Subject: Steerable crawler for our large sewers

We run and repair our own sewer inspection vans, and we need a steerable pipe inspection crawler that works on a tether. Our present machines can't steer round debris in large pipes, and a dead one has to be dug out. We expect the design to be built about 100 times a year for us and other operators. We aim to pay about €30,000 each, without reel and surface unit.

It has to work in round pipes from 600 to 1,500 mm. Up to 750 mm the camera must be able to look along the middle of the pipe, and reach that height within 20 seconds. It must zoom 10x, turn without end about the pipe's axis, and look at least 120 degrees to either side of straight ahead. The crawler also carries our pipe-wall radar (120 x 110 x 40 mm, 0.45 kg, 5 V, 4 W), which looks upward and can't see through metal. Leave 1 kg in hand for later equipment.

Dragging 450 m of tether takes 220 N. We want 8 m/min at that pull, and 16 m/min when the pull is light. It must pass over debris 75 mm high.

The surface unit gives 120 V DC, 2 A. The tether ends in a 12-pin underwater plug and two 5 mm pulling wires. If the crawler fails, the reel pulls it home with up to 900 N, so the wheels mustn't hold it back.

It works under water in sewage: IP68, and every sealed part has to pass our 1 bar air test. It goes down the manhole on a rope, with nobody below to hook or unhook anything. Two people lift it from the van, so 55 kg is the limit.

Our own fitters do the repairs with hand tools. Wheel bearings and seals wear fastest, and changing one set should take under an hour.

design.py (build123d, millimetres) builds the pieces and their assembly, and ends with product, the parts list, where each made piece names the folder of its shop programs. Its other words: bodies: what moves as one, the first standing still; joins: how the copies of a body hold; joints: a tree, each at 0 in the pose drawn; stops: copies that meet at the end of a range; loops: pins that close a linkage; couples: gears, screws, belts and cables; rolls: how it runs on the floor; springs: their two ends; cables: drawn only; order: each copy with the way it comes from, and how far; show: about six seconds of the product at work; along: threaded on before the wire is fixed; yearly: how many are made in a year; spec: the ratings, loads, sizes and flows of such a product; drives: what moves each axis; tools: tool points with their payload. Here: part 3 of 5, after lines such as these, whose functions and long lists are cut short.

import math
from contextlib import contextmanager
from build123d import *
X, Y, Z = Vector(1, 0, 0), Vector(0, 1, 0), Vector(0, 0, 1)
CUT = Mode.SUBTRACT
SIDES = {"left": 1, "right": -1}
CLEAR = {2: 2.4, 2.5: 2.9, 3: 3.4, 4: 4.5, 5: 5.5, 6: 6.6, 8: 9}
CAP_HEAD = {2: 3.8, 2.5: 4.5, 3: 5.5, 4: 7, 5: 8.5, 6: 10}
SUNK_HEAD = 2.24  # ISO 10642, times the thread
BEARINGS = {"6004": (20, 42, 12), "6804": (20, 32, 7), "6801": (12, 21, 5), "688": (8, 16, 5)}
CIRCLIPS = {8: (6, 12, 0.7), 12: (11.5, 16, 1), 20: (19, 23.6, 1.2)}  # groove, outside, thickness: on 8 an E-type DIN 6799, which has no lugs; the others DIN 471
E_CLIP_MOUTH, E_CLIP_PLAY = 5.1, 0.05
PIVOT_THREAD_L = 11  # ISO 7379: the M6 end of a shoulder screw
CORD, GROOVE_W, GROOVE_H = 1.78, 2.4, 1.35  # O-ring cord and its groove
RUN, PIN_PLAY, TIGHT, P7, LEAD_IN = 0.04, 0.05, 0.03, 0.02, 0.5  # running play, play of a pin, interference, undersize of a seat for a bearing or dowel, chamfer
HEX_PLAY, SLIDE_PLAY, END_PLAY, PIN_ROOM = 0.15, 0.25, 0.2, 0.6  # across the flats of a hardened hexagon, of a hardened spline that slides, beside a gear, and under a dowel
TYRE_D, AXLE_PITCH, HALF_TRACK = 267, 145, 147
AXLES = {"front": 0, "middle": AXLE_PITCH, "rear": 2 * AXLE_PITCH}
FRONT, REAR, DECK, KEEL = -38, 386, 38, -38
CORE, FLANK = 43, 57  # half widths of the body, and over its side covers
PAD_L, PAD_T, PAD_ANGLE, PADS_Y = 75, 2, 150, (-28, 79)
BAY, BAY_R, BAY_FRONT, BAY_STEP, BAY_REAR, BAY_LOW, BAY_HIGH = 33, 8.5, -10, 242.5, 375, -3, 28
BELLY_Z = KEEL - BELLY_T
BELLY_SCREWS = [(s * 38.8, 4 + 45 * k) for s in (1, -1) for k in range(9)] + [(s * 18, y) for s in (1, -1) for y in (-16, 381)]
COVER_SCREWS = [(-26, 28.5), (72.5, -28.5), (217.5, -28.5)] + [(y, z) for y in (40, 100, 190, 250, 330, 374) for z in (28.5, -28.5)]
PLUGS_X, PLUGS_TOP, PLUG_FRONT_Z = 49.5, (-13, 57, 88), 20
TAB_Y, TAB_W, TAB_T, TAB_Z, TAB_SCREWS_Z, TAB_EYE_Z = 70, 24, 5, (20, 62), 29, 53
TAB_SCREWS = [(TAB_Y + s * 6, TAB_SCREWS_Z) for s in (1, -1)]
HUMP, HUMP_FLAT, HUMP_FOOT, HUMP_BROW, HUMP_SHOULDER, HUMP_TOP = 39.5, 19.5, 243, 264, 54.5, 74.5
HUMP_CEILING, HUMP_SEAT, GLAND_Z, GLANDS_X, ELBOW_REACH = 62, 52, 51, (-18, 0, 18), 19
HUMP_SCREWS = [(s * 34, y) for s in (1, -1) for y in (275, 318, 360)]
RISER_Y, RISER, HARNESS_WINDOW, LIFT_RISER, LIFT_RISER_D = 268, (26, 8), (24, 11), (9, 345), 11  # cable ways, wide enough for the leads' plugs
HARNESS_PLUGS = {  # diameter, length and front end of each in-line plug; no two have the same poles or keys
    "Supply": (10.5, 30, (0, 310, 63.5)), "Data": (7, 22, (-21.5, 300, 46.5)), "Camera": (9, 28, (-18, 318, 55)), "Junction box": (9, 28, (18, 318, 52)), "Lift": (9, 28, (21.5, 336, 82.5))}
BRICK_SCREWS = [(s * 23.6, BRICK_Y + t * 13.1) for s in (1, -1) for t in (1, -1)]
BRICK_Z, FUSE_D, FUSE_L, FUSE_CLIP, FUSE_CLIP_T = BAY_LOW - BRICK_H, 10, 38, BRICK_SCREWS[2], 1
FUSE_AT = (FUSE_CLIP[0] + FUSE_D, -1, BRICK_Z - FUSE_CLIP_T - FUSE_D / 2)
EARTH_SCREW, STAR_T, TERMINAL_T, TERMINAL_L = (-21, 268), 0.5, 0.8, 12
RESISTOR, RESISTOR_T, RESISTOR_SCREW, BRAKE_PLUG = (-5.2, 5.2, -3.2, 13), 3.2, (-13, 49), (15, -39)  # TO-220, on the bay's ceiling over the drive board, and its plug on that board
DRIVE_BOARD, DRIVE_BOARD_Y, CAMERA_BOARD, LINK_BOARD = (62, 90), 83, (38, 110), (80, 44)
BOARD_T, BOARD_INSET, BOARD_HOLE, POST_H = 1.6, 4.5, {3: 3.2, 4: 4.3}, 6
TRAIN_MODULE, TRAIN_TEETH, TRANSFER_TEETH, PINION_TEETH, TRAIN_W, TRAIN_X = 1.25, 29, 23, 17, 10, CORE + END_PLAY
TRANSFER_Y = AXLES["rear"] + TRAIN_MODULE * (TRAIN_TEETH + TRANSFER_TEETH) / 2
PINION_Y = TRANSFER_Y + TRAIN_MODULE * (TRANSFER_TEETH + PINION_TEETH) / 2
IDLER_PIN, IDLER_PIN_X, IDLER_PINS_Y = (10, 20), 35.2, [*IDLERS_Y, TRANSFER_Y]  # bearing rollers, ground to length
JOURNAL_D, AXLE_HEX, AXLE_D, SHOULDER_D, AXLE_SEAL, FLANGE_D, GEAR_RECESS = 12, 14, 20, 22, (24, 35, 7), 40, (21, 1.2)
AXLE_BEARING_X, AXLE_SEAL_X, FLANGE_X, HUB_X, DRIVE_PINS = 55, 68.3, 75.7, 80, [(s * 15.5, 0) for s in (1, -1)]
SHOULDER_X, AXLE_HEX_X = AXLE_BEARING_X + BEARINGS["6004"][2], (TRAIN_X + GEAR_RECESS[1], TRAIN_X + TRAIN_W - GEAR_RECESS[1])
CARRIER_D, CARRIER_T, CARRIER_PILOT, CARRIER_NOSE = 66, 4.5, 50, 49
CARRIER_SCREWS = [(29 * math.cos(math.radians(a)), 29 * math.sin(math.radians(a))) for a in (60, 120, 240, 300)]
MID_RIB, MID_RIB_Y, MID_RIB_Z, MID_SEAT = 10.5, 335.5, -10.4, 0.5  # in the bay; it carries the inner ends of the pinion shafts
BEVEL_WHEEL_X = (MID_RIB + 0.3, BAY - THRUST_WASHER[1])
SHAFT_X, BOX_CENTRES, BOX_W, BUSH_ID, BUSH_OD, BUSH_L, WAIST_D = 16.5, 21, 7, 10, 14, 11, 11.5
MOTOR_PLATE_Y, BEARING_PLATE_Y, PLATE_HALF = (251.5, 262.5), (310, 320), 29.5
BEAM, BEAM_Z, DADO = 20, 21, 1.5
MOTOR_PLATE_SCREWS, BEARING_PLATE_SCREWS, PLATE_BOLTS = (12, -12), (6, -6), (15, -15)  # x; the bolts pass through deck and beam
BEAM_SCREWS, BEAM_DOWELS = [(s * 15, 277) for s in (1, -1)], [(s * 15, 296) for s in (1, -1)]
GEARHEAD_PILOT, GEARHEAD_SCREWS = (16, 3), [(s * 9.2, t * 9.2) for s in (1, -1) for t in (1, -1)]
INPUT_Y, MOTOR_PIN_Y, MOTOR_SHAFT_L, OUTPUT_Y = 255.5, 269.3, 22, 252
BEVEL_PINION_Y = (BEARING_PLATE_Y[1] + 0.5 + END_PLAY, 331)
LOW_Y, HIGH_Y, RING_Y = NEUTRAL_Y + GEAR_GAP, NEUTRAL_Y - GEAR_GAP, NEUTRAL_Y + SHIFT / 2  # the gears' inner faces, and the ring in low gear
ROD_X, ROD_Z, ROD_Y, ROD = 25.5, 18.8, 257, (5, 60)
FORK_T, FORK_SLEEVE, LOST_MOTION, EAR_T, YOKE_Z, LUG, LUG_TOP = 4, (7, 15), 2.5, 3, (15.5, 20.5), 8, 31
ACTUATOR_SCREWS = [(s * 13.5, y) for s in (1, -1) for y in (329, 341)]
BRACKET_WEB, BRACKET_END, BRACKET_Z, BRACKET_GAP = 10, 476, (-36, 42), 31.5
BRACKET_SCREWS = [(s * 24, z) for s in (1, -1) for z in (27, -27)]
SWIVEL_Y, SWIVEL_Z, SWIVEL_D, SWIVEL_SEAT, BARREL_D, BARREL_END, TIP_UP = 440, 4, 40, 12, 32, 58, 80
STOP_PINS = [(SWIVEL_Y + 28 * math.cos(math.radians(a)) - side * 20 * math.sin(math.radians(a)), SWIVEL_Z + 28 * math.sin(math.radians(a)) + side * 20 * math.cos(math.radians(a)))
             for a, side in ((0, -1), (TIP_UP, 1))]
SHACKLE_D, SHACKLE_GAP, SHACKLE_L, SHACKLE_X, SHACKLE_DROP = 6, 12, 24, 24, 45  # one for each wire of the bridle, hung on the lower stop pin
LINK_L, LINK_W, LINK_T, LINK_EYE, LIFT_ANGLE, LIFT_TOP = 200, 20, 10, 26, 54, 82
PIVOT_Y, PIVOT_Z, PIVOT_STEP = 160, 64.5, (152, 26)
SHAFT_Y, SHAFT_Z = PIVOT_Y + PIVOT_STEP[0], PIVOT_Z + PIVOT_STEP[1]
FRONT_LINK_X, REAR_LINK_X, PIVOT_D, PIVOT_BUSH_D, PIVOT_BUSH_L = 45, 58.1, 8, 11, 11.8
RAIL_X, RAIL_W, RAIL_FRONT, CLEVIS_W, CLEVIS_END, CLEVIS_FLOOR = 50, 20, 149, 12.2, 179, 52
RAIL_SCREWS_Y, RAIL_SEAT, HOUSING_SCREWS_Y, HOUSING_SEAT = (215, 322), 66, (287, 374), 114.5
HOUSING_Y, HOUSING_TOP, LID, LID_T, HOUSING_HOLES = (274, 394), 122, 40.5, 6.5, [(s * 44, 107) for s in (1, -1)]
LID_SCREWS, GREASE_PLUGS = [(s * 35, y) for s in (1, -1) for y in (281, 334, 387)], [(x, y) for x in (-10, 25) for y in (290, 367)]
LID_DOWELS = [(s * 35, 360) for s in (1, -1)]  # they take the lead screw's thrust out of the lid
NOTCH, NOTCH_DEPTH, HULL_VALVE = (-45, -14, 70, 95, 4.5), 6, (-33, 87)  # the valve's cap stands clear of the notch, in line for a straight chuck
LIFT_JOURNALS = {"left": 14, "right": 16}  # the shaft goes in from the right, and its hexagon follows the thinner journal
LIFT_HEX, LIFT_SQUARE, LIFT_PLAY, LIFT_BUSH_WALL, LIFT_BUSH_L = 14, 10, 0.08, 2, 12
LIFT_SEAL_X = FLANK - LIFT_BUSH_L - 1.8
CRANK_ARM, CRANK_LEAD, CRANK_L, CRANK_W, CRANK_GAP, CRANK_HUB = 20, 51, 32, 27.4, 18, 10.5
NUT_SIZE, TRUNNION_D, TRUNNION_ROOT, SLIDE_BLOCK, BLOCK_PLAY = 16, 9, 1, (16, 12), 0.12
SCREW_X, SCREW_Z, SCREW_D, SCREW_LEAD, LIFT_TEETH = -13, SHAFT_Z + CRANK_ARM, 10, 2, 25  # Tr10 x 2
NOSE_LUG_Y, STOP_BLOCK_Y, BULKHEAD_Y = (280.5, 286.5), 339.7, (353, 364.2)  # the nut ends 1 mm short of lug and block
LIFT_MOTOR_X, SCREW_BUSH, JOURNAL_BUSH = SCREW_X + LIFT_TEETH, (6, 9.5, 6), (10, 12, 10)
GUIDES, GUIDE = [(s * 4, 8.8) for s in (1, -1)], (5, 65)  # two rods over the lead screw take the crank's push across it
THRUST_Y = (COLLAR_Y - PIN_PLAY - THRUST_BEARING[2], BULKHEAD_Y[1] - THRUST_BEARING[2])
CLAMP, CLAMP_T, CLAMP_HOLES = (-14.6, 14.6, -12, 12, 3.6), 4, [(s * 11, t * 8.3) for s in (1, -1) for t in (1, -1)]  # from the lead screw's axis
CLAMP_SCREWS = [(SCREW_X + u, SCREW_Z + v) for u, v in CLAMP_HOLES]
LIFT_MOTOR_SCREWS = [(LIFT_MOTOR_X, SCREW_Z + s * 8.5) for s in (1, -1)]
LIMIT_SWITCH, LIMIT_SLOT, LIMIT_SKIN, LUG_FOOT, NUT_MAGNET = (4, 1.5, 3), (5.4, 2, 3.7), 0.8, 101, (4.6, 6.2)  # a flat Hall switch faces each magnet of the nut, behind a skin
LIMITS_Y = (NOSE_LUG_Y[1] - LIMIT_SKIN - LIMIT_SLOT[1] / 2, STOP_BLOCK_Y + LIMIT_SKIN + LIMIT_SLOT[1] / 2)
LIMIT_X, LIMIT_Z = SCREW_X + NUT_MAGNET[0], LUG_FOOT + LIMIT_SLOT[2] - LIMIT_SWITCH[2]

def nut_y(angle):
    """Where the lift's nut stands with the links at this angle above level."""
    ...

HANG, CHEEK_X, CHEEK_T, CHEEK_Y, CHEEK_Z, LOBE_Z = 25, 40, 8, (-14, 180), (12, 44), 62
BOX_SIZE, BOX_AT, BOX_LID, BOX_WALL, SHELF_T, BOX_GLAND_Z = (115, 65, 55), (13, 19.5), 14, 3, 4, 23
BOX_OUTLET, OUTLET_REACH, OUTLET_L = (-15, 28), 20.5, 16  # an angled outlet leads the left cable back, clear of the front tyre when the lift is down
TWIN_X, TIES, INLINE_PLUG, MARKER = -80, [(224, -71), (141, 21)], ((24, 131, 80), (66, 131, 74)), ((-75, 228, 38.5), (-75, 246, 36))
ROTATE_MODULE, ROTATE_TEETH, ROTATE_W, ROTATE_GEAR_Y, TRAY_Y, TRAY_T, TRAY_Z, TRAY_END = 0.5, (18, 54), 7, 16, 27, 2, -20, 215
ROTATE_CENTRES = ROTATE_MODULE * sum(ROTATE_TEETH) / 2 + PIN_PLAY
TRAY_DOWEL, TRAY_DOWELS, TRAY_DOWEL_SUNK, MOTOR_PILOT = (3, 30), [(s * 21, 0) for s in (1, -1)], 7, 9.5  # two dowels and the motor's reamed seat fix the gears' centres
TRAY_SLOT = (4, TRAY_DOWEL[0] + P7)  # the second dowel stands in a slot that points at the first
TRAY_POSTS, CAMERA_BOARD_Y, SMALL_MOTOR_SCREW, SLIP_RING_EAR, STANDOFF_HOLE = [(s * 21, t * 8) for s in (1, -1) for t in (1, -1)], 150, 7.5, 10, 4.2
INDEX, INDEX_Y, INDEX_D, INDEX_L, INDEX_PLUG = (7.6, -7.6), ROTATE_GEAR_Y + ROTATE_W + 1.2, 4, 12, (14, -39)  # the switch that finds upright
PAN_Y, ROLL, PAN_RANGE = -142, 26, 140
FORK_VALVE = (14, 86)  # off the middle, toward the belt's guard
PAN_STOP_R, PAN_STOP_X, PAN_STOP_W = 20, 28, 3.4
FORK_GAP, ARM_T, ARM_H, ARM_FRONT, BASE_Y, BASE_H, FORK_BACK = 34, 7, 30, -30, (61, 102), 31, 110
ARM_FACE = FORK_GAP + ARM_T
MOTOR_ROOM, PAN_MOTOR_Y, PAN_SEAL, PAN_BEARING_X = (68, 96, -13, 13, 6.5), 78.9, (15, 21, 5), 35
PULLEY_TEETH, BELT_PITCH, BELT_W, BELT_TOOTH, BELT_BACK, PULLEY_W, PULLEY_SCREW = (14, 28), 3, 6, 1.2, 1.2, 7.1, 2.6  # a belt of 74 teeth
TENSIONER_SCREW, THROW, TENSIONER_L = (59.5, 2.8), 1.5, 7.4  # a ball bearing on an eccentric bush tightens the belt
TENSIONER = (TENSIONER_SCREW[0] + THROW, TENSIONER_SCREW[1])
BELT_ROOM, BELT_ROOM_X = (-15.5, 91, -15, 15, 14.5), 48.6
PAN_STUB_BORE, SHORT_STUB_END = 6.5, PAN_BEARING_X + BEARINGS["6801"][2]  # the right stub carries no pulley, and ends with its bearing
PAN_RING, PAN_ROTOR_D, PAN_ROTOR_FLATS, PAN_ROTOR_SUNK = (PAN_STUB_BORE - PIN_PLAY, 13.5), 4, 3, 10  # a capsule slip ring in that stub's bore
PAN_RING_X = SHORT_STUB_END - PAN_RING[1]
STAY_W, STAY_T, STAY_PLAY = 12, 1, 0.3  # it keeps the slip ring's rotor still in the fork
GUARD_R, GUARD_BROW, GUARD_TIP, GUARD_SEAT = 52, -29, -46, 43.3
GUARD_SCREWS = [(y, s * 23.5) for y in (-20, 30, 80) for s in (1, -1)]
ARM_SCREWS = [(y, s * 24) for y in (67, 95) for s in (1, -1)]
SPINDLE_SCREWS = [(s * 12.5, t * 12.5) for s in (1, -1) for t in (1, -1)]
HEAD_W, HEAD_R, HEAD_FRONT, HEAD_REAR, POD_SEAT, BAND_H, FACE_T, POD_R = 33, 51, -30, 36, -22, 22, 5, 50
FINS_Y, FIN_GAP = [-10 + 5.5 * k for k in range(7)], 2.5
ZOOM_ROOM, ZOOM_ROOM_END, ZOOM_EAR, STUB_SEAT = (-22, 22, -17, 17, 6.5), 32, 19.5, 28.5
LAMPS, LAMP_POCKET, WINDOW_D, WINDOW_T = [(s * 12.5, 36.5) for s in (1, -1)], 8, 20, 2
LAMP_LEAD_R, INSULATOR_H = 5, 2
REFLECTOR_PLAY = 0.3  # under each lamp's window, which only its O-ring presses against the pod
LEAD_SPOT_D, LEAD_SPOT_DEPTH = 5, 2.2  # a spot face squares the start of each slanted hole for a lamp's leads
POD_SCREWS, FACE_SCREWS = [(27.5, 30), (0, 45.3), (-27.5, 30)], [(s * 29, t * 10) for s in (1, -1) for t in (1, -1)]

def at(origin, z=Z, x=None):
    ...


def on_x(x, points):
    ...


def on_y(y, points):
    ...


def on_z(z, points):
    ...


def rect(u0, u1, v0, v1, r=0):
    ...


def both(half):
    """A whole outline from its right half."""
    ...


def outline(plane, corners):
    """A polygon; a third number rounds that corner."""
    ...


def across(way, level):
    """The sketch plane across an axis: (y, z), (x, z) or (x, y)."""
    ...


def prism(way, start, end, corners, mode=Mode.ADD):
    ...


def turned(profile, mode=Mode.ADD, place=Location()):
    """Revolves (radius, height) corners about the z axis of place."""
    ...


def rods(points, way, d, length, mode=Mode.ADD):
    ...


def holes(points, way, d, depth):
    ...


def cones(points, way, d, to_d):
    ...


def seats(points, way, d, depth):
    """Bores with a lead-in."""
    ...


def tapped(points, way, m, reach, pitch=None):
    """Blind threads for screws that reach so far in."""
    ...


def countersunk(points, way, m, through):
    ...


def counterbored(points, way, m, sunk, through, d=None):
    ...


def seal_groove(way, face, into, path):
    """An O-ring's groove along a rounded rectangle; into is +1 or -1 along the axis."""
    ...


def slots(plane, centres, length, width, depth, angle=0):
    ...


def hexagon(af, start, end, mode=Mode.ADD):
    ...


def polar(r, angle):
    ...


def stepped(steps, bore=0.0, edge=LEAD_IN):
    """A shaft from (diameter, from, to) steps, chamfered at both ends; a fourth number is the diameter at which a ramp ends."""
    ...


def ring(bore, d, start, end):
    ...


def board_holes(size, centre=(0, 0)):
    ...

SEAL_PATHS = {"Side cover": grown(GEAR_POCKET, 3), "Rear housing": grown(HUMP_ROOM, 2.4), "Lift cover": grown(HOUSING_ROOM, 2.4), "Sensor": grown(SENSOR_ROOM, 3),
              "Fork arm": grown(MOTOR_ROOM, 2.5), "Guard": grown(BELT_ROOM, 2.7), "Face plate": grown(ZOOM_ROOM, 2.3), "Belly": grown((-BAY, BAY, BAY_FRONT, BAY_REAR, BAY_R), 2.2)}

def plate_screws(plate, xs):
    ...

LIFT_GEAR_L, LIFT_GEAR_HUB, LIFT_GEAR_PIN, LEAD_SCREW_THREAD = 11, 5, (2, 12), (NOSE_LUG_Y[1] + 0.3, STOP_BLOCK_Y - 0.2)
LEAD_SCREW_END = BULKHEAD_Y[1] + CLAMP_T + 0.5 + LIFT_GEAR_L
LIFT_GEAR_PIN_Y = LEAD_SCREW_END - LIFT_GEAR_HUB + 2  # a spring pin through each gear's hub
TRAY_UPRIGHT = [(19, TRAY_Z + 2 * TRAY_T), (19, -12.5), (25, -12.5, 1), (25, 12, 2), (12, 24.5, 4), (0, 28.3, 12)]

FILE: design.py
def make_camera_tray():
    with BuildPart() as part:
        prism(Y, TRAY_Y, TRAY_Y + TRAY_T, both(TRAY_UPRIGHT))
        bend = TRAY_Z + 2 * TRAY_T
        prism(X, -19, 19, [(TRAY_Y, bend + 1), (TRAY_Y, TRAY_Z, 2 * TRAY_T), (TRAY_END, TRAY_Z), (TRAY_END, TRAY_Z + TRAY_T), (TRAY_Y + TRAY_T, TRAY_Z + TRAY_T, TRAY_T), (TRAY_Y + TRAY_T, bend + 1)])
        for points, d in tray_holes():
            holes(on_y(TRAY_Y, points), Y, d, TRAY_T)
        slots(across(Y, TRAY_Y), TRAY_DOWELS[1:], *TRAY_SLOT, TRAY_T)
        holes(on_z(TRAY_Z, tray_board_holes()), Z, STANDOFF_HOLE, TRAY_T)
    return part.part


def tray_holes():
    return [(TRAY_POSTS, CLEAR[3]), (TRAY_DOWELS[:1], TRAY_DOWEL[0] + P7), ([(0, 0)], 9), ([(0, ROTATE_CENTRES)], MOTOR_PILOT), ([(s * SMALL_MOTOR_SCREW, ROTATE_CENTRES) for s in (1, -1)], CLEAR[2]),
            ([(s * SLIP_RING_EAR, 0) for s in (1, -1)], CLEAR[2]), ([INDEX], INDEX_D + 0.1)]


def tray_board_holes():
    return board_holes(CAMERA_BOARD, (0, CAMERA_BOARD_Y))


def make_slip_ring():
    with BuildPart() as part:
        rods([(0, 0, 0)], Z, 12.4, 28)
        prism(Z, 0, 3, rect(-13, 13, -4, 4, 3))
        holes([(0, 0, 0)], Z, 7.2, 20)
        holes([(s * SLIP_RING_EAR, 0, 0) for s in (1, -1)], Z, 2, 3)
    return part.part


def make_slip_ring_rotor():
    with BuildPart() as part:
        stepped([(6.9, -11, 20)], 5, 0.3)
    return part.part


# ================================================================ Fork and head
def make_fork_base():
    with BuildPart() as part:
        rods([(0, BASE_Y[1], 0)], Y, 2 * (GUARD_R - 1), FORK_BACK - BASE_Y[1])
        prism(Y, BASE_Y[1], FORK_BACK, rect(-GUARD_R, GUARD_R, -BASE_H, BASE_H), Mode.INTERSECT)
        prism(Y, *BASE_Y, rect(-FORK_GAP, FORK_GAP, -BASE_H, BASE_H))
        prism(X, -FORK_GAP, FORK_GAP, rect(*MOTOR_ROOM), CUT)
        holes([(0, FORK_BACK, 0)], -Y, 7, 15)
        holes([(0, FORK_BACK, 0)], -Y, 12, 4.5)
        holes([(0, FORK_BACK, 0)], -Y, 12 + 2 * GROOVE_W, GROOVE_H)
        tapped(on_y(FORK_BACK, SPINDLE_SCREWS), -Y, 4, 8)
        for s in (1, -1):
            tapped(on_x(s * FORK_GAP, ARM_SCREWS), -s * X, 3, 5)
        holes([(*FORK_VALVE, -BASE_H)], Z, 5, 20)
        holes([(*FORK_VALVE, -BASE_H)], Z, 6, 8)  # M6 for the purge valve
    return part.part


def make_fork_arm():
    boss = STUB_SEAT + 0.5
    with BuildPart() as part:
        prism(X, FORK_GAP, ARM_FACE, [(ARM_FRONT, -ARM_H, 10), (BASE_Y[1], -ARM_H), (BASE_Y[1], ARM_H), (ARM_FRONT, ARM_H, 10)])
        rods([(boss, 0, 0)], X, 26, FORK_GAP - boss)
        seats([(boss, 0, 0)], X, BEARINGS["6801"][1] - P7, PAN_BEARING_X + BEARINGS["6801"][2] - boss)
        holes([(boss, 0, 0)], X, 17, ARM_FACE - boss)
        holes([(FORK_GAP, PAN_MOTOR_Y, 0)], X, MOTOR_PILOT, ARM_T)
        countersunk([(ARM_FACE, PAN_MOTOR_Y, s * SMALL_MOTOR_SCREW) for s in (1, -1)], -X, 2, ARM_T)
        countersunk(on_x(ARM_FACE, ARM_SCREWS), -X, 3, ARM_T)
        holes(on_x(ARM_FACE, GUARD_SCREWS), -X, 3, ARM_T)
        tapped(on_x(ARM_FACE, [TENSIONER_SCREW]), -X, 2.5, 12 - TENSIONER_L)
        seal_groove(X, FORK_GAP, 1, SEAL_PATHS["Fork arm"])
        end = PAN_RANGE - math.degrees((PAN_STOP_W - 3) / 2 / PAN_STOP_R)
        with BuildSketch(across(X, FORK_GAP)) as track:  # for the stop pin that homes the head
            SlotArc(Edge.make_circle(PAN_STOP_R, start_angle=-end, end_angle=end), PAN_STOP_W)
        extrude(track.sketch, 2.6, mode=CUT)
    return part.part


def make_guard():
    with BuildPart() as part:
        with BuildSketch(Plane.XY):
            with BuildLine():
                Polyline((GUARD_R, GUARD_BROW), (GUARD_R, BASE_Y[1]), (0, BASE_Y[1]), (0, GUARD_TIP - 1), (42.5, GUARD_TIP - 1))
                ThreePointArc((42.5, GUARD_TIP - 1), (48.4, -38), (GUARD_R, GUARD_BROW))
            make_face()
        revolve(axis=Axis.Y)
        with BuildSketch(Plane.YZ.offset(ARM_FACE)):
            with BuildLine():
                Polyline((GUARD_BROW + 1, ARM_H), (BASE_Y[1], ARM_H), (BASE_Y[1], -ARM_H), (GUARD_BROW + 1, -ARM_H))
                ThreePointArc((GUARD_BROW + 1, -ARM_H), (GUARD_TIP, 0), (GUARD_BROW + 1, ARM_H))
            make_face()
        extrude(amount=GUARD_R, mode=Mode.INTERSECT)
        prism(X, ARM_FACE, BELT_ROOM_X, rect(*BELT_ROOM), CUT)
        seal_groove(X, ARM_FACE, 1, SEAL_PATHS["Guard"])
        counterbored(on_x(GUARD_R, GUARD_SCREWS), -X, 3, GUARD_R - GUARD_SEAT, GUARD_R - ARM_FACE)
    return part.part


def head_profile():
    """(radius, y) of the finned barrel."""
    radius = lambda y: round(HEAD_R - 14 * (max(y + 12, 0) / (HEAD_REAR + 12)) ** 2, 1)
    fins = [c for y in FINS_Y for c in ((radius(y), y), (radius(y) - 3.5, y), (radius(y) - 3.5, y + FIN_GAP), (radius(y + FIN_GAP), y + FIN_GAP))]
    return [(0, HEAD_FRONT), (HEAD_R, HEAD_FRONT), *fins, (radius(HEAD_REAR), HEAD_REAR - 2), (radius(HEAD_REAR) - 3, HEAD_REAR), (0, HEAD_REAR)]


def lamp_leads():
    """The slanted holes from each lamp's pocket to the zoom module's room."""
    return [((x, POD_SEAT + LAMP_POCKET, s * (z - LAMP_LEAD_R)), Vector(0, 1, -s).normalized()) for s in (1, -1) for x, z in LAMPS]


def make_camera_head():
    with BuildPart() as part:
        turned(head_profile(), place=at((0, 0, 0), Y, X))
        prism(Y, HEAD_FRONT, HEAD_REAR, rect(-HEAD_W, HEAD_W, -HEAD_R - 1, HEAD_R + 1), Mode.INTERSECT)
        prism(Y, HEAD_FRONT, ZOOM_ROOM_END, rect(*ZOOM_ROOM), CUT)
        tapped(on_y(HEAD_FRONT, FACE_SCREWS), Y, 2.5, 5.5)
        for s in (1, -1):
            prism(Y, HEAD_FRONT, POD_SEAT, rect(-HEAD_W, HEAD_W, s * BAND_H, s * (HEAD_R + 1)), CUT)
            lamps = [(x, POD_SEAT, s * z) for x, z in LAMPS]
            holes(lamps, Y, 15, LAMP_POCKET)
            holes(lamps, Y, WINDOW_D + 0.4, GROOVE_H)
            tapped([(x, POD_SEAT, s * z) for x, z in POD_SCREWS], Y, 2.5, 4)
            holes([(s * HEAD_W, 0, 0)], -s * X, 27, HEAD_W - STUB_SEAT)
            seats([(s * STUB_SEAT, 0, 0)], -s * X, 12, STUB_SEAT - ZOOM_ROOM[1])
            for d, beyond in ((3 - P7, 0.5), (2.8, 1.5)):  # the stop pin's seat, and the drill's hole under the reamer
                holes([(s * HEAD_W, PAN_STOP_R, 0)], -s * X, d, HEAD_W - PAN_STOP_X + beyond)
        for point, way in lamp_leads():
            holes([Vector(point) + way * LEAD_SPOT_DEPTH], -way, LEAD_SPOT_D, LAMP_POCKET)
            holes([point], way, 3.2, 25)
    return part.part


def make_pan_stub(pulley=True):
    track, ramp = PAN_SEAL[0], PAN_BEARING_X - 1.7
    end = [(12, PAN_BEARING_X, ARM_FACE - 1), (11.97, ARM_FACE - 1, BELT_ROOM_X - 2.5)] if pulley else [(12, PAN_BEARING_X, SHORT_STUB_END)]
    with BuildPart() as part:
        stepped([(12 + TIGHT, ZOOM_ROOM[1] + 0.5, STUB_SEAT), (track, STUB_SEAT, ramp), (track, ramp, PAN_BEARING_X, track - 1.6), *end], PAN_STUB_BORE, 0.3)
        if pulley:
            prism(X, 5.5, 7, rect(-6, 6, ARM_FACE + 0.5, BELT_ROOM_X), CUT)
        else:
            cones([(0, 0, SHORT_STUB_END)], -Z, PAN_STUB_BORE + 2 * LEAD_IN, PAN_STUB_BORE)
    return part.part


def make_pan_slip_ring():
    """z is the distance from the head's middle, here and on its rotor."""
    with BuildPart() as part:
        stepped([(PAN_RING[0], PAN_RING_X, SHORT_STUB_END)], edge=0.3)
        holes([(0, 0, SHORT_STUB_END)], -Z, PAN_ROTOR_D + 0.1, PAN_ROTOR_SUNK)
    return part.part


def make_pan_slip_ring_rotor():
    """Its leads leave through its hollow end."""
    end = ARM_FACE + STAY_T + LEAD_IN
    with BuildPart() as part:
        stepped([(PAN_ROTOR_D, SHORT_STUB_END - PAN_ROTOR_SUNK, end)], 2.2, 0.3)
        for s in (1, -1):
            prism(Z, SHORT_STUB_END + END_PLAY, end, rect(-PAN_ROTOR_D, PAN_ROTOR_D, s * PAN_ROTOR_FLATS / 2, s * PAN_ROTOR_D), CUT)
    return part.part


def make_slip_ring_stay():
    """x runs from the pan axis to the hole that takes the tensioner's screw in the other arm. Its slot lets the leads in from the side, and lies loosely over the rotor's flats."""
    reach, half, slot = math.hypot(*TENSIONER_SCREW), STAY_W / 2, (PAN_ROTOR_FLATS + STAY_PLAY) / 2
    with BuildPart() as part:
        prism(Z, 0, STAY_T, [(-half, -half, 1), (reach + half, -half, 2), (reach + half, half, 2), (-half, half, 1), (-half, slot + LEAD_IN), (1 - half, slot),
                             (half - 1, slot, 1), (half - 1, -slot, 1), (1 - half, -slot), (-half, -slot - LEAD_IN)])
        holes([(reach, 0, 0)], Z, CLEAR[2.5], STAY_T)
    return part.part


def make_face_plate():
    front = HEAD_FRONT - FACE_T
    with BuildPart() as part:
        prism(Y, front, HEAD_FRONT, rect(-HEAD_W, HEAD_W, -BAND_H, BAND_H, 2))
        holes([(0, front, 0)], Y, 25, FACE_T)
        cones([(0, front, 0)], Y, 28, 25)
        holes([(0, HEAD_FRONT, 0)], -Y, 31, 3)
        seal_groove(Y, HEAD_FRONT, -1, SEAL_PATHS["Face plate"])
        counterbored(on_y(front, FACE_SCREWS), Y, 2.5, 2.5, FACE_T, 5)
        tapped([(s * ZOOM_EAR, HEAD_FRONT, 0) for s in (1, -1)], -Y, 2, 2.5)
    return part.part


def make_lamp_pod():
    thick = POD_SEAT - HEAD_FRONT
    with BuildPart() as part:
        rods([(0, HEAD_FRONT, 0)], Y, 2 * POD_R, thick)
        prism(Y, HEAD_FRONT, POD_SEAT, rect(-HEAD_W, HEAD_W, BAND_H + 0.3, POD_R + 1), Mode.INTERSECT)
        holes(on_y(HEAD_FRONT, LAMPS), Y, 16, thick)
        cones(on_y(HEAD_FRONT, LAMPS), Y, 21, 16)
        holes(on_y(POD_SEAT, LAMPS), -Y, WINDOW_D + 0.4, WINDOW_T)
        countersunk(on_y(HEAD_FRONT, POD_SCREWS), Y, 2.5, thick)
    return part.part


def make_reflector():
    height = LAMP_POCKET - BOARD_T - INSULATOR_H - REFLECTOR_PLAY
    with BuildPart() as part:
        turned([(3, 0), (7.45, 0), (7.45, height), (6.6, height), (3, 0.6)])
    return part.part


def make_lamp_insulator():
    """It stands on the rim of the LED's board, and keeps the reflector off the soldered leads."""
    with BuildPart() as part:
        turned([(6.5, 0), (7.4, 0), (7.4, INSULATOR_H), (2.5, INSULATOR_H), (2.5, INSULATOR_H - 0.8), (6.5, INSULATOR_H - 0.8)])
    return part.part


def make_led():
    """The leads come up through the notch on +x."""
    with BuildPart() as part:
        turned([(0, 0), (7.3, 0), (7.3, BOARD_T), (2.2, BOARD_T), (2.2, BOARD_T + 2.6, 2), (0, BOARD_T + 2.6)])
        slots(Plane.XY.offset(BOARD_T), [(LAMP_LEAD_R + 2, 0)], 7.4, 3.4, BOARD_T)
    return part.part


def make_disc(d, thick, bore=0.0):
    with BuildPart() as part:
        ring(bore, d, 0, thick)
    return part.part


def make_cable_marker():
    """A sleeve round the lead, with its flag."""
    with BuildPart() as part:
        ring(4, 6, 0, math.dist(*MARKER))
        prism(X, -0.2, 0.2, [(-2.6, 0), (-2.6, 16), (-36, -24), (-26, -30)])
    return part.part


def make_zoom_module():
    with BuildPart() as part:
        prism(Y, HEAD_FRONT, HEAD_FRONT + 56, rect(-16, 16, -14.5, 14.5, 4))
        prism(Y, HEAD_FRONT, HEAD_FRONT + 1.5, rect(-21.7, 21.7, -3, 3, 1))
        turned([(0, 0), (12, 0), (12, 1.5), (9, 1.5), (9, 3), (6, 3), (6, 4.5), (0, 3.5)], CUT, at((0, HEAD_FRONT, 0), Y))
        holes([(s * ZOOM_EAR, HEAD_FRONT, 0) for s in (1, -1)], Y, CLEAR[2], 1.5)
    return part.part


def pulley_r(teeth):
    return teeth * BELT_PITCH / (2 * math.pi) - 0.38


def make_pulley(teeth, bore):
    """A length of toothed bar between two flanges; its set screw lies below the teeth."""
    r = pulley_r(teeth)
    with BuildPart() as part:
        ring(bore, 2 * r, 0, PULLEY_W)
        holes([(*polar(r - 0.3, 2 * math.pi * k / teeth), 0) for k in range(teeth)], Z, 1.8, PULLEY_W)
        for z in (0, PULLEY_W - 0.5):
            ring(bore, 2 * r + 2, z, z + 0.5)
        holes([(0, 0, PULLEY_SCREW)], X, 3, r)
    return part.part


def belt_line(wheels):
    """The taut line counterclockwise round (centre, radius) wheels."""
    leave = [math.atan2((b - a).Y, (b - a).X) - math.acos((r - s) / (b - a).length) for (a, r), (b, s) in zip(wheels, wheels[1:] + wheels[:1])]
    arcs = []
    for k, (centre, r) in enumerate(wheels):
        wrap = (leave[k] - leave[k - 1]) % (2 * math.pi)
        arcs.append(ThreePointArc(*[centre + polar(r, leave[k - 1] + wrap * t) for t in (0, 0.5, 1)]))
    for a, b in zip(arcs, arcs[1:] + arcs[:1]):
        Line(a @ 1, b @ 0)


def make_pan_belt():
    small, large = (pulley_r(t) for t in PULLEY_TEETH)
    with BuildPart() as part:
        for back, teeth, mode in ((BELT_BACK, BELT_TOOTH, Mode.ADD), (0, 0, CUT)):
            with BuildSketch():
                with BuildLine():
                    belt_line([(Vector(), large + back), (Vector(PAN_MOTOR_Y, 0), small + back), (Vector(TENSIONER), BEARINGS["688"][1] / 2 + teeth + back)])
                make_face()
            extrude(amount=BELT_W, mode=mode)
    return part.part


def make_belt_eccentric():
    """It is turned by its flats until the belt is taut, and clamped by its screw."""
    bore, flange = BEARINGS["688"][0], TENSIONER_L - 1.2
    with BuildPart() as part:
        stepped([(bore, 0, flange), (bore + 2.4, flange, TENSIONER_L)], edge=0.3)
        for s in (1, -1):
            prism(Z, flange, TENSIONER_L, rect(-bore, bore, s * 4.5, s * bore), CUT)
        countersunk([(-THROW, 0, TENSIONER_L)], -Z, 2.5, TENSIONER_L)
    return part.part


# ================================================================ Standard parts
def make_screw(head, m, length):
    with BuildPart() as part:
        r, tip = m / 2, [(0, -length), (0.4 * m, -length), (m / 2, 0.1 * m - length)]
        top = {"cap": m, "button": 0.55 * m, "sunk": 0, "set": 0}[head]
        turned(tip + {"cap": [(r, 0), (CAP_HEAD.get(m, m) / 2, 0), (CAP_HEAD.get(m, m) / 2, m), (0, m)],
                      "button": [(r, 0), (0.95 * m, 0), (0.95 * m, 0.1 * m), (0.72 * m, 0.38 * m), (0.4 * m, top), (0, top)],
                      "sunk": [(r, r - SUNK_HEAD * r), (SUNK_HEAD * r, 0), (0, 0)], "set": [(r, 0), (0, 0)]}[head])
        hexagon({"cap": 0.8, "set": 0.5}.get(head, 0.62) * m, top - 0.4 * m, top, CUT)
    return part.part


def make_shoulder_screw(length):
    """ISO 7379, 8 mm shoulder and M6; the origin is on the shoulder's end."""
    with BuildPart() as part:
        stepped([(6, -PIVOT_THREAD_L, 0), (PIVOT_D - 0.02, 0, length), (13, length, length + 5.5)], edge=0.6)
        hexagon(4, length + 2.5, length + 5.5, CUT)
    return part.part


def make_nut(m, af, height, collar=0.0):
    with BuildPart() as part:
        hexagon(af, 0, height)
        if collar:
            rods([(0, 0, height)], Z, af - 1, collar)
        holes([(0, 0, 0)], Z, m, height + collar)
    return part.part


def make_pin(d, length, start=0, edge=None):
    with BuildPart() as part:
        stepped([(d, start, start + length)], edge=edge or d / 10)
    return part.part


def make_bearing(code, outer):
    bore, d, width = BEARINGS[code]
    race = bore + 0.32 * (d - bore)
    with BuildPart() as part:
        ring(*((race + 0.6, d) if outer else (bore, race)), 0, width)
    return part.part


def make_needle_bearing(bore, d, width):
    with BuildPart() as part:
        stepped([(d, 0, width)], bore + TIGHT, 0.4)
    return part.part


def make_clip(d, mouth=2):
    root, outside, thick = CIRCLIPS[d]
    with BuildPart() as part:
        ring(root, outside, 0, thick)
        prism(Z, 0, thick, rect(-outside, 0, -mouth / 2, mouth / 2), CUT)
    return part.part

def make_lip_seal(bore, d, width):
    """Two lips back to back: one holds the water out, the other the gas in."""
    r, middle = bore / 2, width / 2
    half = [(r, 1.4), (r, 0.9), (r + 1, 0.3), (r + 1.6, middle - 0.5), (d / 2 - 1, middle - 0.5), (d / 2 - 1, 0), (d / 2, 0)]
    with BuildPart() as part:
        turned([(r + 0.6, middle), *half, *[(u, width - v) for u, v in reversed(half)]])
    return part.part


def make_o_ring(bore):
    with BuildPart() as part:
        Torus((bore + CORD) / 2, CORD / 2)
    return part.part


def make_face_seal(name):
    """An O-ring as it lies in its groove, about the origin."""
    u0, u1, v0, v1, r = SEAL_PATHS[name]
    with BuildPart() as part:
        rim = outline(Plane.XY, rect((u0 - u1) / 2, (u1 - u0) / 2, (v0 - v1) / 2, (v1 - v0) / 2, r)).face().outer_wire()
        with BuildSketch(Plane(rim @ 0, z_dir=rim % 0)):
            Circle(CORD / 2)
        sweep(path=rim)
    return part.part


def make_gland():
    with BuildPart() as part:
        turned([(3, -8), (6, -8), (6, 0), (6, 5.5), (7.4, 5.5), (7.4, 18), (6, 22), (3, 22)])
        hexagon(15, 0, 3.5)
        hexagon(15, 7, 13)
        holes([(0, 0, -8)], Z, 6, 30)
    return part.part


def make_elbow_gland():
    with BuildPart() as part:
        stepped([(12, -8, 0), (14, 0, 26)])
        rods([(0, 0, ELBOW_REACH)], -X, 14, 20)
        holes([(0, 0, -8)], Z, 8, ELBOW_REACH + 12)
        holes([(0, 0, ELBOW_REACH)], -X, 8, 20)
    return part.part


def make_angled_outlet():
    with BuildPart() as part:
        stepped([(12, -BOX_WALL, 0), (14, 0, 12), (9, 12, OUTLET_REACH + 4.5)], edge=1)
        rods([(0, 0, OUTLET_REACH)], X, 7, OUTLET_L)
    return part.part


def make_inline_plug():
    with BuildPart() as part:
        turned([(0, 0), (4, 0), (6, 4), (7, 4), (7, 26), (4.5, 32), (3.5, 42), (0, 42)])
    return part.part


def make_plug():
    with BuildPart() as part:
        turned([(0, -5), (6, -5), (6, 0), (7, 0), (7, 12), (5.5, 15), (5.5, 22), (4, 26), (0, 26)])
    return part.part


def make_fuse_holder():
    with BuildPart() as part:
        stepped([(FUSE_D, 0, FUSE_L)], edge=2)
    return part.part


def make_fuse_clip():
    (x, y), (axis, _, z) = FUSE_CLIP, FUSE_AT
    with BuildPart() as part:
        rods([(axis, y - 4, z)], Y, FUSE_D + 2 * FUSE_CLIP_T, 8)
        prism(Z, BRICK_Z - FUSE_CLIP_T, BRICK_Z, rect(x - 4, axis - 1, y - 4, y + 4))
        holes([(axis, y - 4, z)], Y, FUSE_D, 8)
        holes([(x, y, BRICK_Z)], -Z, CLEAR[3], FUSE_CLIP_T)
    return part.part


def make_ring_terminal():
    with BuildPart() as part:
        ring(4.3, 8, 0, TERMINAL_T)
        prism(Z, 0, TERMINAL_T, rect(-1.5, 1.5, -TERMINAL_L, -3))
        rods([(0, -TERMINAL_L, 2)], Y, 3.6, 6)
    return part.part


def make_valve():
    with BuildPart() as part:
        stepped([(6, -6, 0), (7.6, 0, 6), (9, 6, 12)])
        hexagon(10, 0, 3.5)
    return part.part


def make_harness_plug(d, length):
    with BuildPart() as part:
        stepped([(0.8 * d, 0, 4), (d, 4, length - 4), (0.8 * d, length - 4, length)], edge=d / 10)
    return part.part


def make_post(m, length):
    """A hexagon spacer, threaded inside and outside."""
    with BuildPart() as part:
        hexagon(CAP_HEAD[m], 0, length)
        rods([(0, 0, 0)], -Z, m, 6)
        holes([(0, 0, length)], -Z, m, min(length - 0.5, 7))
    return part.part


def make_liner(d, length):
    with BuildPart() as part:
        ring(d - 1, d, 0, length)
    return part.part


def make_slot_liner(length, width, depth):
    with BuildPart() as part:
        with BuildSketch():
            SlotOverall(length, width)
            SlotOverall(length - 1, width - 1, mode=CUT)
        extrude(amount=depth)
    return part.part


def make_cable_tie():
    with BuildPart() as part:
        with BuildSketch():
            SlotOverall(12.6, 7.4)
            SlotOverall(10.2, 5, mode=CUT)
        extrude(amount=4, both=True)
    return part.part


# ================================================================ Where each copy stands, and the order in which it goes in
# Every screw, stud and plain nut goes in with medium thread locker, and the screws that pass into a sealed room with sealant; no join says so
class Plan:
    """Places and ways are given in the current frame."""

    def __init__(self):
        self.places, self.bodies, self.joins, self.steps = {}, {"chassis": []}, [], []
        self.frame, self.body = Location(), "chassis"

    def turn(self, way):
        return [round(v, 5) for v in (self.frame * Pos(Vector(way))).position - self.frame.position]

    def copy(self, name, place=Location(), body=None):
        self.places.setdefault(name, []).append(self.frame * place)
        copy = f"{name}-{len(self.places[name])}"
        self.bodies.setdefault(body or self.body, []).append(copy)
        return copy

    def step(self, copies, way=None, travel=40, **more):
        move = {} if way is None else {"path": [self.turn(w) for w in way]} if isinstance(way, list) else {"from": self.turn(way), "travel": travel}
        self.steps.append({"put": copies, **move, **more})

    def put(self, name, place=Location(), way=None, travel=40, body=None, join=None, **more):
        copy = self.copy(name, place, body)
        self.step([copy], way, travel, **more)
        if join:
            self.joins.append([copy, *join])
        return copy

    def screws(self, name, points, way):
        """way: into the work."""
        copies = [self.copy(name, at(p, -way)) for p in points]
        self.step(copies, -way, float(name.rpartition("x")[2]) + 5)
        return copies

    def unit(self, names, place, bodies, way, travel=30):
        """The fixed and the moving part of one bought unit."""
        copies = [self.copy(n, place, b) for n, b in zip(names, bodies)]
        self.step(copies, way, travel)
        return copies

    def bearing(self, code, place, way, seat, turns_with, travel=20):
        outer, inner = self.unit([f"Bearing {code} outer ring", f"Bearing {code} inner ring"], place, [None, turns_with], way, travel)
        self.joins.append([outer, seat, "press"])
        return inner

    @contextmanager
    def aside(self, name, way, travel=60):
        outer, frame, self.steps = self.steps, self.frame, []
        yield
        outer.append({"group": name, "steps": self.steps})
        self.steps, self.frame = outer, frame
        self.step(["@" + name], way, travel)


def face_seal(name, way, face, into):
    u0, u1, v0, v1, _ = SEAL_PATHS[name]
    return Location(across(way, face + into * GROOVE_H / 2)) * Pos((u0 + u1) / 2, (v0 + v1) / 2)


def axle_place(side, axle):
    """z runs outward along the axle, x toward a drive pin."""
    return at((0, AXLES[axle], 0), side * X, Y) * Rot(0, 0, -4 * 360 / TRAIN_TEETH if axle == "front" else 0)


def shackle_place(side):
    """z runs along the pull of a bridle wire; the pin's head points down."""
    back, down = polar(1, math.radians(SHACKLE_DROP))
    return at((side * SHACKLE_X, *STOP_PINS[0]), (0, back, -down), (0, down, back))


def link_way(angle=LIFT_ANGLE):
    return Vector(0, -math.cos(math.radians(angle)), math.sin(math.radians(angle)))


CHASSIS = Pos(0, 0, TYRE_D / 2)
SADDLE = CHASSIS * Pos(Vector(0, PIVOT_Y, PIVOT_Z - HANG) + link_way() * LINK_L)
FORK = SADDLE * Pos(0, PAN_Y, 0) * Rot(0, ROLL, 0)
ALONG_TUBE = at((0, 0, 0), Y, Z)
ALONG_STAY = at((0, 0, 0), -X, (0, TENSIONER_SCREW[0], -TENSIONER_SCREW[1]))  # z out of the right stub, x along the slip ring's stay
SPLICE, SLEEVE = at((-141, 650, 22), (0.25, 1, 0)), at((-103, 808, 12), (1, 1, 0))


def build_gearbox(p):
    plate = p.put("Motor plate")
    bushes = lambda seat, way, *rows: [p.put("Gear bush", at((s * SHAFT_X, y, z), Y), way, 15, join=(seat, "press")) for s in (1, -1) for y, z in rows]
    bushes(plate, Y, (OUTPUT_Y, 0), (INPUT_Y - 0.5, -BOX_CENTRES))
    p.put("Cable edging 24x11x11", at((0, MOTOR_PLATE_Y[0], 0), Y, Z), Y, 15, join=(plate, "press"))
    for name, s in SIDES.items():
        p.unit(["Drive motor", "Drive motor shaft"], at((s * SHAFT_X, MOTOR_PLATE_Y[0], -BOX_CENTRES), Y, -Z), [None, f"{name} input"], -Y)
        p.screws("Button screw M3x16", [(s * SHAFT_X + u, MOTOR_PLATE_Y[1], v - BOX_CENTRES) for u, v in GEARHEAD_SCREWS], -Y)
    for name, s in SIDES.items():
        upper = lambda y, way=Y: at((s * SHAFT_X, y, 0), way, -Z)
        with p.aside(f"{name} shafts", Y, 30):
            p.put("Output shaft", upper(0), body=f"{name} output")
            p.put("Dog ring", upper(RING_Y), Y, 50, f"{name} dog ring")
            p.put("Low gear", upper(LOW_Y, -Y), Y, 50, f"{name} low gear")
            p.put("High gear", upper(HIGH_Y), -Y, 40, f"{name} high gear")
            shaft = p.put("Input shaft", at((s * SHAFT_X, 0, -BOX_CENTRES), Y, -Z), -Z, 20, f"{name} input")
        p.put("Spring pin 2.5x10", at((s * SHAFT_X, MOTOR_PIN_Y, -BOX_CENTRES - 5)), -Z, 20, f"{name} input", (shaft, "press"))
    for name, s in SIDES.items():
        way = Vector(s * (ROD_X - SHAFT_X), 0, ROD_Z).normalized()
        with p.aside(f"{name} fork", way, 30):
            p.put("Shift fork", at((s * SHAFT_X, RING_Y, 0), Y, way), body=f"{name} fork")
            for t in (1, -1):
                p.put("Fork spring", at((s * ROD_X, RING_Y + t * FORK_T / 2, ROD_Z), t * Y), t * Y, 10, "yoke")
    p.put("Shift yoke", Pos(0, RING_Y, 0), Z, body="yoke")
    for s in (1, -1):
        p.put("Pin 5x60", at((s * ROD_X, ROD_Y, ROD_Z), Y), Y, 70, join=(plate, "press"))
    with p.aside("bearing plate", Y, 30):
        bushes(p.put("Bearing plate"), -Y, *[(BEARING_PLATE_Y[0] - 0.5, z) for z in (0, -BOX_CENTRES)])
    for name, s in SIDES.items():
        p.put("Bevel pinion", at((s * SHAFT_X, PINION_Y, 0), -Y, -Z), Y, 20, f"{name} output")
        p.put("Circlip 8", at((s * SHAFT_X, BEVEL_PINION_Y[1] + E_CLIP_PLAY, 0), Y, Z), Z, 15, f"{name} output")
    beam = p.put("Gearbox beam", way=Z)
    p.screws("Sunk screw M4x16", on_z(BAY_HIGH, plate_screws(MOTOR_PLATE_Y, MOTOR_PLATE_SCREWS) + plate_screws(BEARING_PLATE_Y, BEARING_PLATE_SCREWS)), -Z)
    return beam


def build_axle(p, body, place):
    """An axle with its seal, bearing and gear, as it comes from the bench."""
    outward, along = Plane(place).z_dir, lambda x: place * Pos(0, 0, x)
    shaft = p.put("Axle", place, body=body)
    for pin in DRIVE_PINS:
        p.put("Pin 5x8", place * Pos(*pin, FLANGE_X), outward, 15, body, (shaft, "press"))
    with p.aside(f"{body} carrier", -outward, 50):
        carrier = p.put("Seal carrier", at(along(FLANK).position, outward, Y))
        p.put("Axle seal", along(AXLE_SEAL_X), outward, 15, join=(carrier, "press"))
    p.joins.append([p.bearing("6004", along(AXLE_BEARING_X), -outward, carrier, body, 40), shaft, "press"])
    p.put("O-ring 42", along(AXLE_BEARING_X + GROOVE_H / 2), -outward)
    p.put("Circlip 20", along(AXLE_BEARING_X - CIRCLIPS[AXLE_D][2] - PIN_PLAY), -outward, 30, body)
    p.put("Axle gear", along(TRAIN_X), -outward, 30, body)
    p.put("Circlip 12", along(AXLE_HEX_X[0] - CIRCLIPS[JOURNAL_D][2] - PIN_PLAY), -outward, 20, body)


def build_side(p, name, s):
    out = s * X
    for k, y in enumerate(IDLER_PINS_Y, 1):
        body, place = f"{name} idler {k}", at((s * TRAIN_X, y, 0), out, Y)
        with p.aside(body, out, 20):
            idler = p.put("Transfer idler" if y == TRANSFER_Y else "Idler", place, body=body)
            p.put("Needle bearing HK1010", place, -out, 15, body, (idler, "press"))
    with p.aside(f"{name} cover", out):
        p.put(f"Side cover {name}")
        p.put("Side cover seal", face_seal("Side cover", X, s * CORE, s), -out)
        p.screws("Sunk screw M2.5x5", [(s * PLUGS_X, y, DECK) for y in PLUGS_TOP], -Z)
        p.screws("Sunk screw M2.5x5", [(s * PLUGS_X, FRONT, PLUG_FRONT_Z)], Y)
    p.screws("Button screw M4x16", on_x(s * (FLANK - 3), COVER_SCREWS), -out)
    for axle, y in AXLES.items():
        with p.aside(f"{name} {axle} axle", out):
            build_axle(p, f"{name} {axle} axle", axle_place(s, axle))
        p.screws("Button screw M4x12", [(s * (FLANK + CARRIER_T), y + u, v) for u, v in CARRIER_SCREWS], -out)
    with p.aside(f"{name} tab", out):
        tab = p.put("Strap tab", at((s * FLANK, TAB_Y, 0), out, s * Y))
        p.put("Catch pin", at((s * FLANK, TAB_Y, TAB_EYE_Z), out), out, 15, join=(tab, "weld"))  # TIG, round its end on the tab's inner face; dressed flush and pickled
    p.screws("Sunk screw M4x10", on_x(s * (FLANK + TAB_T), TAB_SCREWS), -out)


def build_chassis(p):
    body = p.put("Body")
    for name, s in SIDES.items():
        out, pinion = s * X, f"{name} pinion"
        p.put("Needle bearing HK0810", at((s * MID_SEAT, PINION_Y, 0), out), out, 50, join=(body, "press"))
        for y in (*AXLES.values(), PINION_Y):
            p.put("Needle bearing HK1210", at((s * BAY, y, 0), out), out, 20, join=(body, "press"))
        for y in IDLER_PINS_Y:
            p.put("Idler pin", at((s * IDLER_PIN_X, y, 0), out), out, 20, join=(body, "press"))
        with p.aside(f"{name} bevel wheel", -Z, 70):
            p.put("Bevel wheel", at((s * SHAFT_X, PINION_Y, 0), out, Y), body=pinion)
            p.put("Thrust washer", at((s * BEVEL_WHEEL_X[1], PINION_Y, 0), out), out, 10)
        p.put("Pinion shaft", at((0, PINION_Y, 0), out, Y), out, 50, pinion)
    with p.aside("gearbox", [-6.5 * Y, -100 * Z]):
        beam = build_gearbox(p)
    for dowel in BEAM_DOWELS:
        p.put("Pin 4x16", Pos(*dowel, DECK - 16), Z, 20, join=(beam, "press"))
    p.screws("Cap screw M4x16", on_z(DECK, BEAM_SCREWS), -Z)
    p.screws("Cap screw M5x25", on_z(DECK, plate_screws(BEARING_PLATE_Y, PLATE_BOLTS)), -Z)
    p.put("Cable edging 26x8x17", Pos(0, RISER_Y, BEAM_Z), Z, 25, join=(body, "press"))
    for name, s in SIDES.items():
        build_side(p, name, s)
    p.put("Converter", way=-Z)
    with p.aside("fuse", -Z):
        p.put("Fuse clip", way=Y, join=(p.put("Fuse holder", at(FUSE_AT, Y)), "clamp"))
    p.screws("Cap screw M3x20", [(*point, BRICK_Z - FUSE_CLIP_T * (point == FUSE_CLIP)) for point in BRICK_SCREWS], Z)
    p.put("Brake resistor", Pos(*RESISTOR_SCREW, BAY_LOW), -Z)
    p.screws("Button screw M3x8", on_z(BAY_LOW - RESISTOR_T, [RESISTOR_SCREW]), Z)
    posts = board_holes(DRIVE_BOARD, (0, DRIVE_BOARD_Y))
    p.step([p.copy("Post M4x6", at(point, -Z)) for point in on_z(BAY_LOW, posts)], -Z)
    board = at((0, DRIVE_BOARD_Y, BAY_LOW - POST_H), -Z, -X)
    p.put("Gap pad", board, -Z, join=(body, "glue"))
    p.put("Drive board", board, -Z)
    p.screws("Button screw M4x6", on_z(BAY_LOW - POST_H - BOARD_T, posts), Z)
    p.put("Lock washer M4", Pos(*EARTH_SCREW, DECK), Z)
    p.put("Ring terminal", at((*EARTH_SCREW, DECK + STAR_T), Z, -X), Z)
    p.screws("Button screw M4x6", on_z(DECK + STAR_T + TERMINAL_T, [EARTH_SCREW]), -Z)
    p.unit(["Shift actuator", "Shift rod"], Location(), [None, "yoke"], Z)
    p.screws("Button screw M3x8", on_z(DECK + 2, ACTUATOR_SCREWS), -Z)
    p.body = "yoke"
    p.screws("Button screw M4x12", [(0, RING_Y, LUG_TOP + 6)], -Z)
    p.body = "chassis"
    build_connector(p)  # its pigtail is threaded through the rear housing and plugged in before that is lowered
    for name in ("Data", "Supply", "Camera", "Junction box"):
        p.put(f"{name} plug", at(HARNESS_PLUGS[name][2], Y), Z)
    with p.aside("rear housing", Z):
        p.put("Rear housing")
        p.put("Rear housing seal", face_seal("Rear housing", Z, DECK, 1), -Z)
        for x in sorted(GLANDS_X, key=abs):
            p.put("Gland" if x else "Elbow gland", at((x, REAR, GLAND_Z), Y, Z), Y)
    p.screws("Cap screw M3x20", on_z(HUMP_SEAT, HUMP_SCREWS), -Z)
    p.put("Belly seal", face_seal("Belly", Z, KEEL, 1), -Z)
    p.put("Belly plate", Pos(0, 0, BELLY_Z), -Z)
    p.screws("Sunk screw M3x10", on_z(BELLY_Z, BELLY_SCREWS), Z)
    for y in PADS_Y:
        p.put("Cradle pad", Pos(0, y, DECK), Z, join=(body, "glue"))


def build_connector(p):
    bracket = p.put("Connector bracket", way=Y)
    p.screws("Cap screw M5x16", on_y(REAR + BRACKET_WEB, BRACKET_SCREWS), -Y)
    for s in (1, -1):
        p.put("Swivel bush", at((s * CORE, SWIVEL_Y, SWIVEL_Z), -s * X), s * X, 15, join=(bracket, "press"))
    p.body, axis = "swivel", at((0, SWIVEL_Y, SWIVEL_Z), Y)
    with p.aside("swivel", Y):
        p.put("Swivel", at((0, SWIVEL_Y, SWIVEL_Z), X, Y))
        p.put("Connector barrel", axis, Y)
        p.put("Tether socket", axis * Pos(0, 0, BARREL_END), Y)
        p.put("Tether plug", axis * Pos(0, 0, BARREL_END), Y)
    for s in (1, -1):
        p.put("Shoulder screw 8x12", at((s * (BRACKET_GAP - 0.2), SWIVEL_Y, SWIVEL_Z), s * X), s * X)
    p.body = "chassis"
    lower, _ = [p.put("Pin 8x80", at((-40, y, z), X), X, 90, join=(bracket, "press")) for y, z in STOP_PINS]
    for s in (1, -1):
        place, hanging = shackle_place(s), {"at": list((p.frame * shackle_place(s)).position), "axis": list(X), "angle": SHACKLE_DROP - 125}
        p.put("Shackle", place, Vector(0, *polar(1, math.radians(55))), 40, join=(lower, "linked"), turn=hanging)
        p.put("Shackle pin", place, -Plane(place).x_dir, 30)


def build_lift_drive(p, arm):
    """All that hangs on the lift housing's lid."""
    screw_at, motor_at = (lambda y, x=x: at((x, y, SCREW_Z), Y, X) for x in (SCREW_X, LIFT_MOTOR_X))
    cover, (front, rear), nut_at = p.put("Lift cover"), BULKHEAD_Y, screw_at(nut_y(LIFT_ANGLE))
    p.put("Screw bush", screw_at(NOSE_LUG_Y[0]), -Y, 15, join=(cover, "press"))
    p.put("Screw bush", motor_at(rear - SCREW_BUSH[2]), Y, 15, join=(cover, "press"))
    p.put("Journal bush", screw_at(front - JOURNAL_BUSH[2]), Y, 30, join=(cover, "press"))
    for y in LIMITS_Y:
        p.put("Limit switch", Pos(LIMIT_X, y, LIMIT_Z), -Z, 20, join=(cover, "glue"))
    with p.aside("lift nut", -Z):
        nut = p.put("Lift nut", nut_at, body="lift nut")
        for name, s in SIDES.items():
            p.put("Magnet", nut_at * at((*NUT_MAGNET, s * NUT_SIZE / 2), -s * Z), s * Y, 10, "lift nut", (nut, "glue"))
            p.put("Slide block", at(nut_at.position, s * X, arm), s * X, 10, f"{name} slide block")
    for u, v in GUIDES:
        p.put("Pin 5x65", at((SCREW_X + u, NOSE_LUG_Y[0], SCREW_Z + v), Y), -Y, 80, join=(cover, "press"))
    p.put("Thrust bearing", screw_at(THRUST_Y[0]), Y, 20)
    p.put("Lead screw", screw_at(0), Y, 110, "lift screw")
    p.put("Thrust bearing", screw_at(THRUST_Y[1]), Y, 25)
    p.put("Bearing clamp", screw_at(rear), [Y * 16.2, -Z * 30])
    p.screws("Steel sunk screw M3x12", on_y(rear + CLAMP_T, CLAMP_SCREWS), -Y)
    p.step([p.copy("Lift motor", motor_at(front) * Rot(0, 0, 90)), p.copy("Lift motor shaft", motor_at(front), "lift motor")], -Y, 30)
    p.screws("Cap screw M2x14", on_y(rear, LIFT_MOTOR_SCREWS), -Y)
    for p.body, x in (("lift screw", SCREW_X), ("lift motor", LIFT_MOTOR_X)):
        gear = p.put("Lift gear", at((x, LEAD_SCREW_END, SCREW_Z), -Y, -X), [Y * (LIFT_GEAR_L + 0.6), -Z * 30])
        p.put("Spring pin 2x12", Pos(x, LIFT_GEAR_PIN_Y, SCREW_Z - LIFT_GEAR_PIN[1] / 2), -Z, 20, join=(gear, "press"))


def build_lift(p):
    for s in (1, -1):
        p.put("Lift rail", Pos(s * RAIL_X, 0, 0), Z)
        p.screws("Cap screw M5x35", [(s * RAIL_X, y, RAIL_SEAT) for y in RAIL_SCREWS_Y], -Z)
    p.put("O-ring 14", Pos(*LIFT_RISER, HUMP_TOP - GROOVE_H / 2), Z)
    housing = p.put("Lift housing", way=Z)
    p.screws("Cap screw M5x50", [(s * RAIL_X, y, HOUSING_SEAT) for s in (1, -1) for y in HOUSING_SCREWS_Y], -Z)
    p.put("Hull valve", at(*on_y(HOUSING_Y[0] + NOTCH_DEPTH, [HULL_VALVE]), -Y), -Y)
    arm, centre = link_way(LIFT_ANGLE + CRANK_LEAD), Vector(0, SHAFT_Y, SHAFT_Z)
    p.put("Lift crank", at(centre + X * SCREW_X, X, arm), Z, body="rear links")
    p.put("Lift shaft", at(centre, X, link_way()), -X, 140, "rear links")
    for s, d, bush in zip(SIDES.values(), LIFT_JOURNALS.values(), ("Lift shaft bush", "Large shaft bush")):
        p.put(f"O-ring {d}", at(centre + s * LIFT_SEAL_X * X, X), s * X, 30)
        p.put(bush, at(centre + s * FLANK * X, -s * X), s * X, 30, join=(housing, "press"))
    p.put("Set screw M3x3", at(centre + X * SCREW_X + arm * (LIFT_HEX / 2 + 3), arm), arm, 50, "rear links")
    p.put("Lift plug", at(HARNESS_PLUGS["Lift"][2], Y), Z, 50)
    p.put("Lift cover seal", face_seal("Lift cover", Z, HOUSING_TOP, -1), Z)
    with p.aside("lift drive", [arm * 18.5, Z * 40]):
        build_lift_drive(p, arm)
    p.body = "chassis"
    for dowel in LID_DOWELS:
        p.put("Pin 5x16", Pos(*dowel, HOUSING_TOP + LID_T - 16), Z, 20, join=(housing, "press"))
    p.screws("Sunk screw M4x16", on_z(HOUSING_TOP + LID_T, LID_SCREWS), -Z)
    p.screws("Sealing screw M4x4", on_z(HOUSING_TOP + LID_T, GREASE_PLUGS), -Z)
    for k, (name, s) in enumerate(SIDES.items(), 1):
        for rear, p.body, x, foot in ((True, "rear links", REAR_LINK_X, centre), (False, f"{name} front link", FRONT_LINK_X, Vector(0, PIVOT_Y, PIVOT_Z))):
            place = at(foot + s * x * X, s * X, link_way())
            with p.aside(f"{name} {'rear' if rear else 'front'} link", s * X if rear else link_way()):
                link = p.put("Rear link" if rear else "Front link", place)
                for u in (LINK_L,) if rear else (0, LINK_L):
                    p.put("Pivot bush", place * Pos(u, 0, 0), -s * X, 20, join=(link, "press"))
            if rear:
                p.put("Wide washer M5", place * Pos(0, 0, LINK_T), s * X)
                p.screws("Button screw M5x12", [foot + s * (x + LINK_T + 1.2) * X], -s * X)
        p.put("Pin 8x20", at((s * RAIL_X - RAIL_W / 2, PIVOT_Y, PIVOT_Z), X), s * X, 25, "chassis", (f"Lift rail-{k}", "press"))
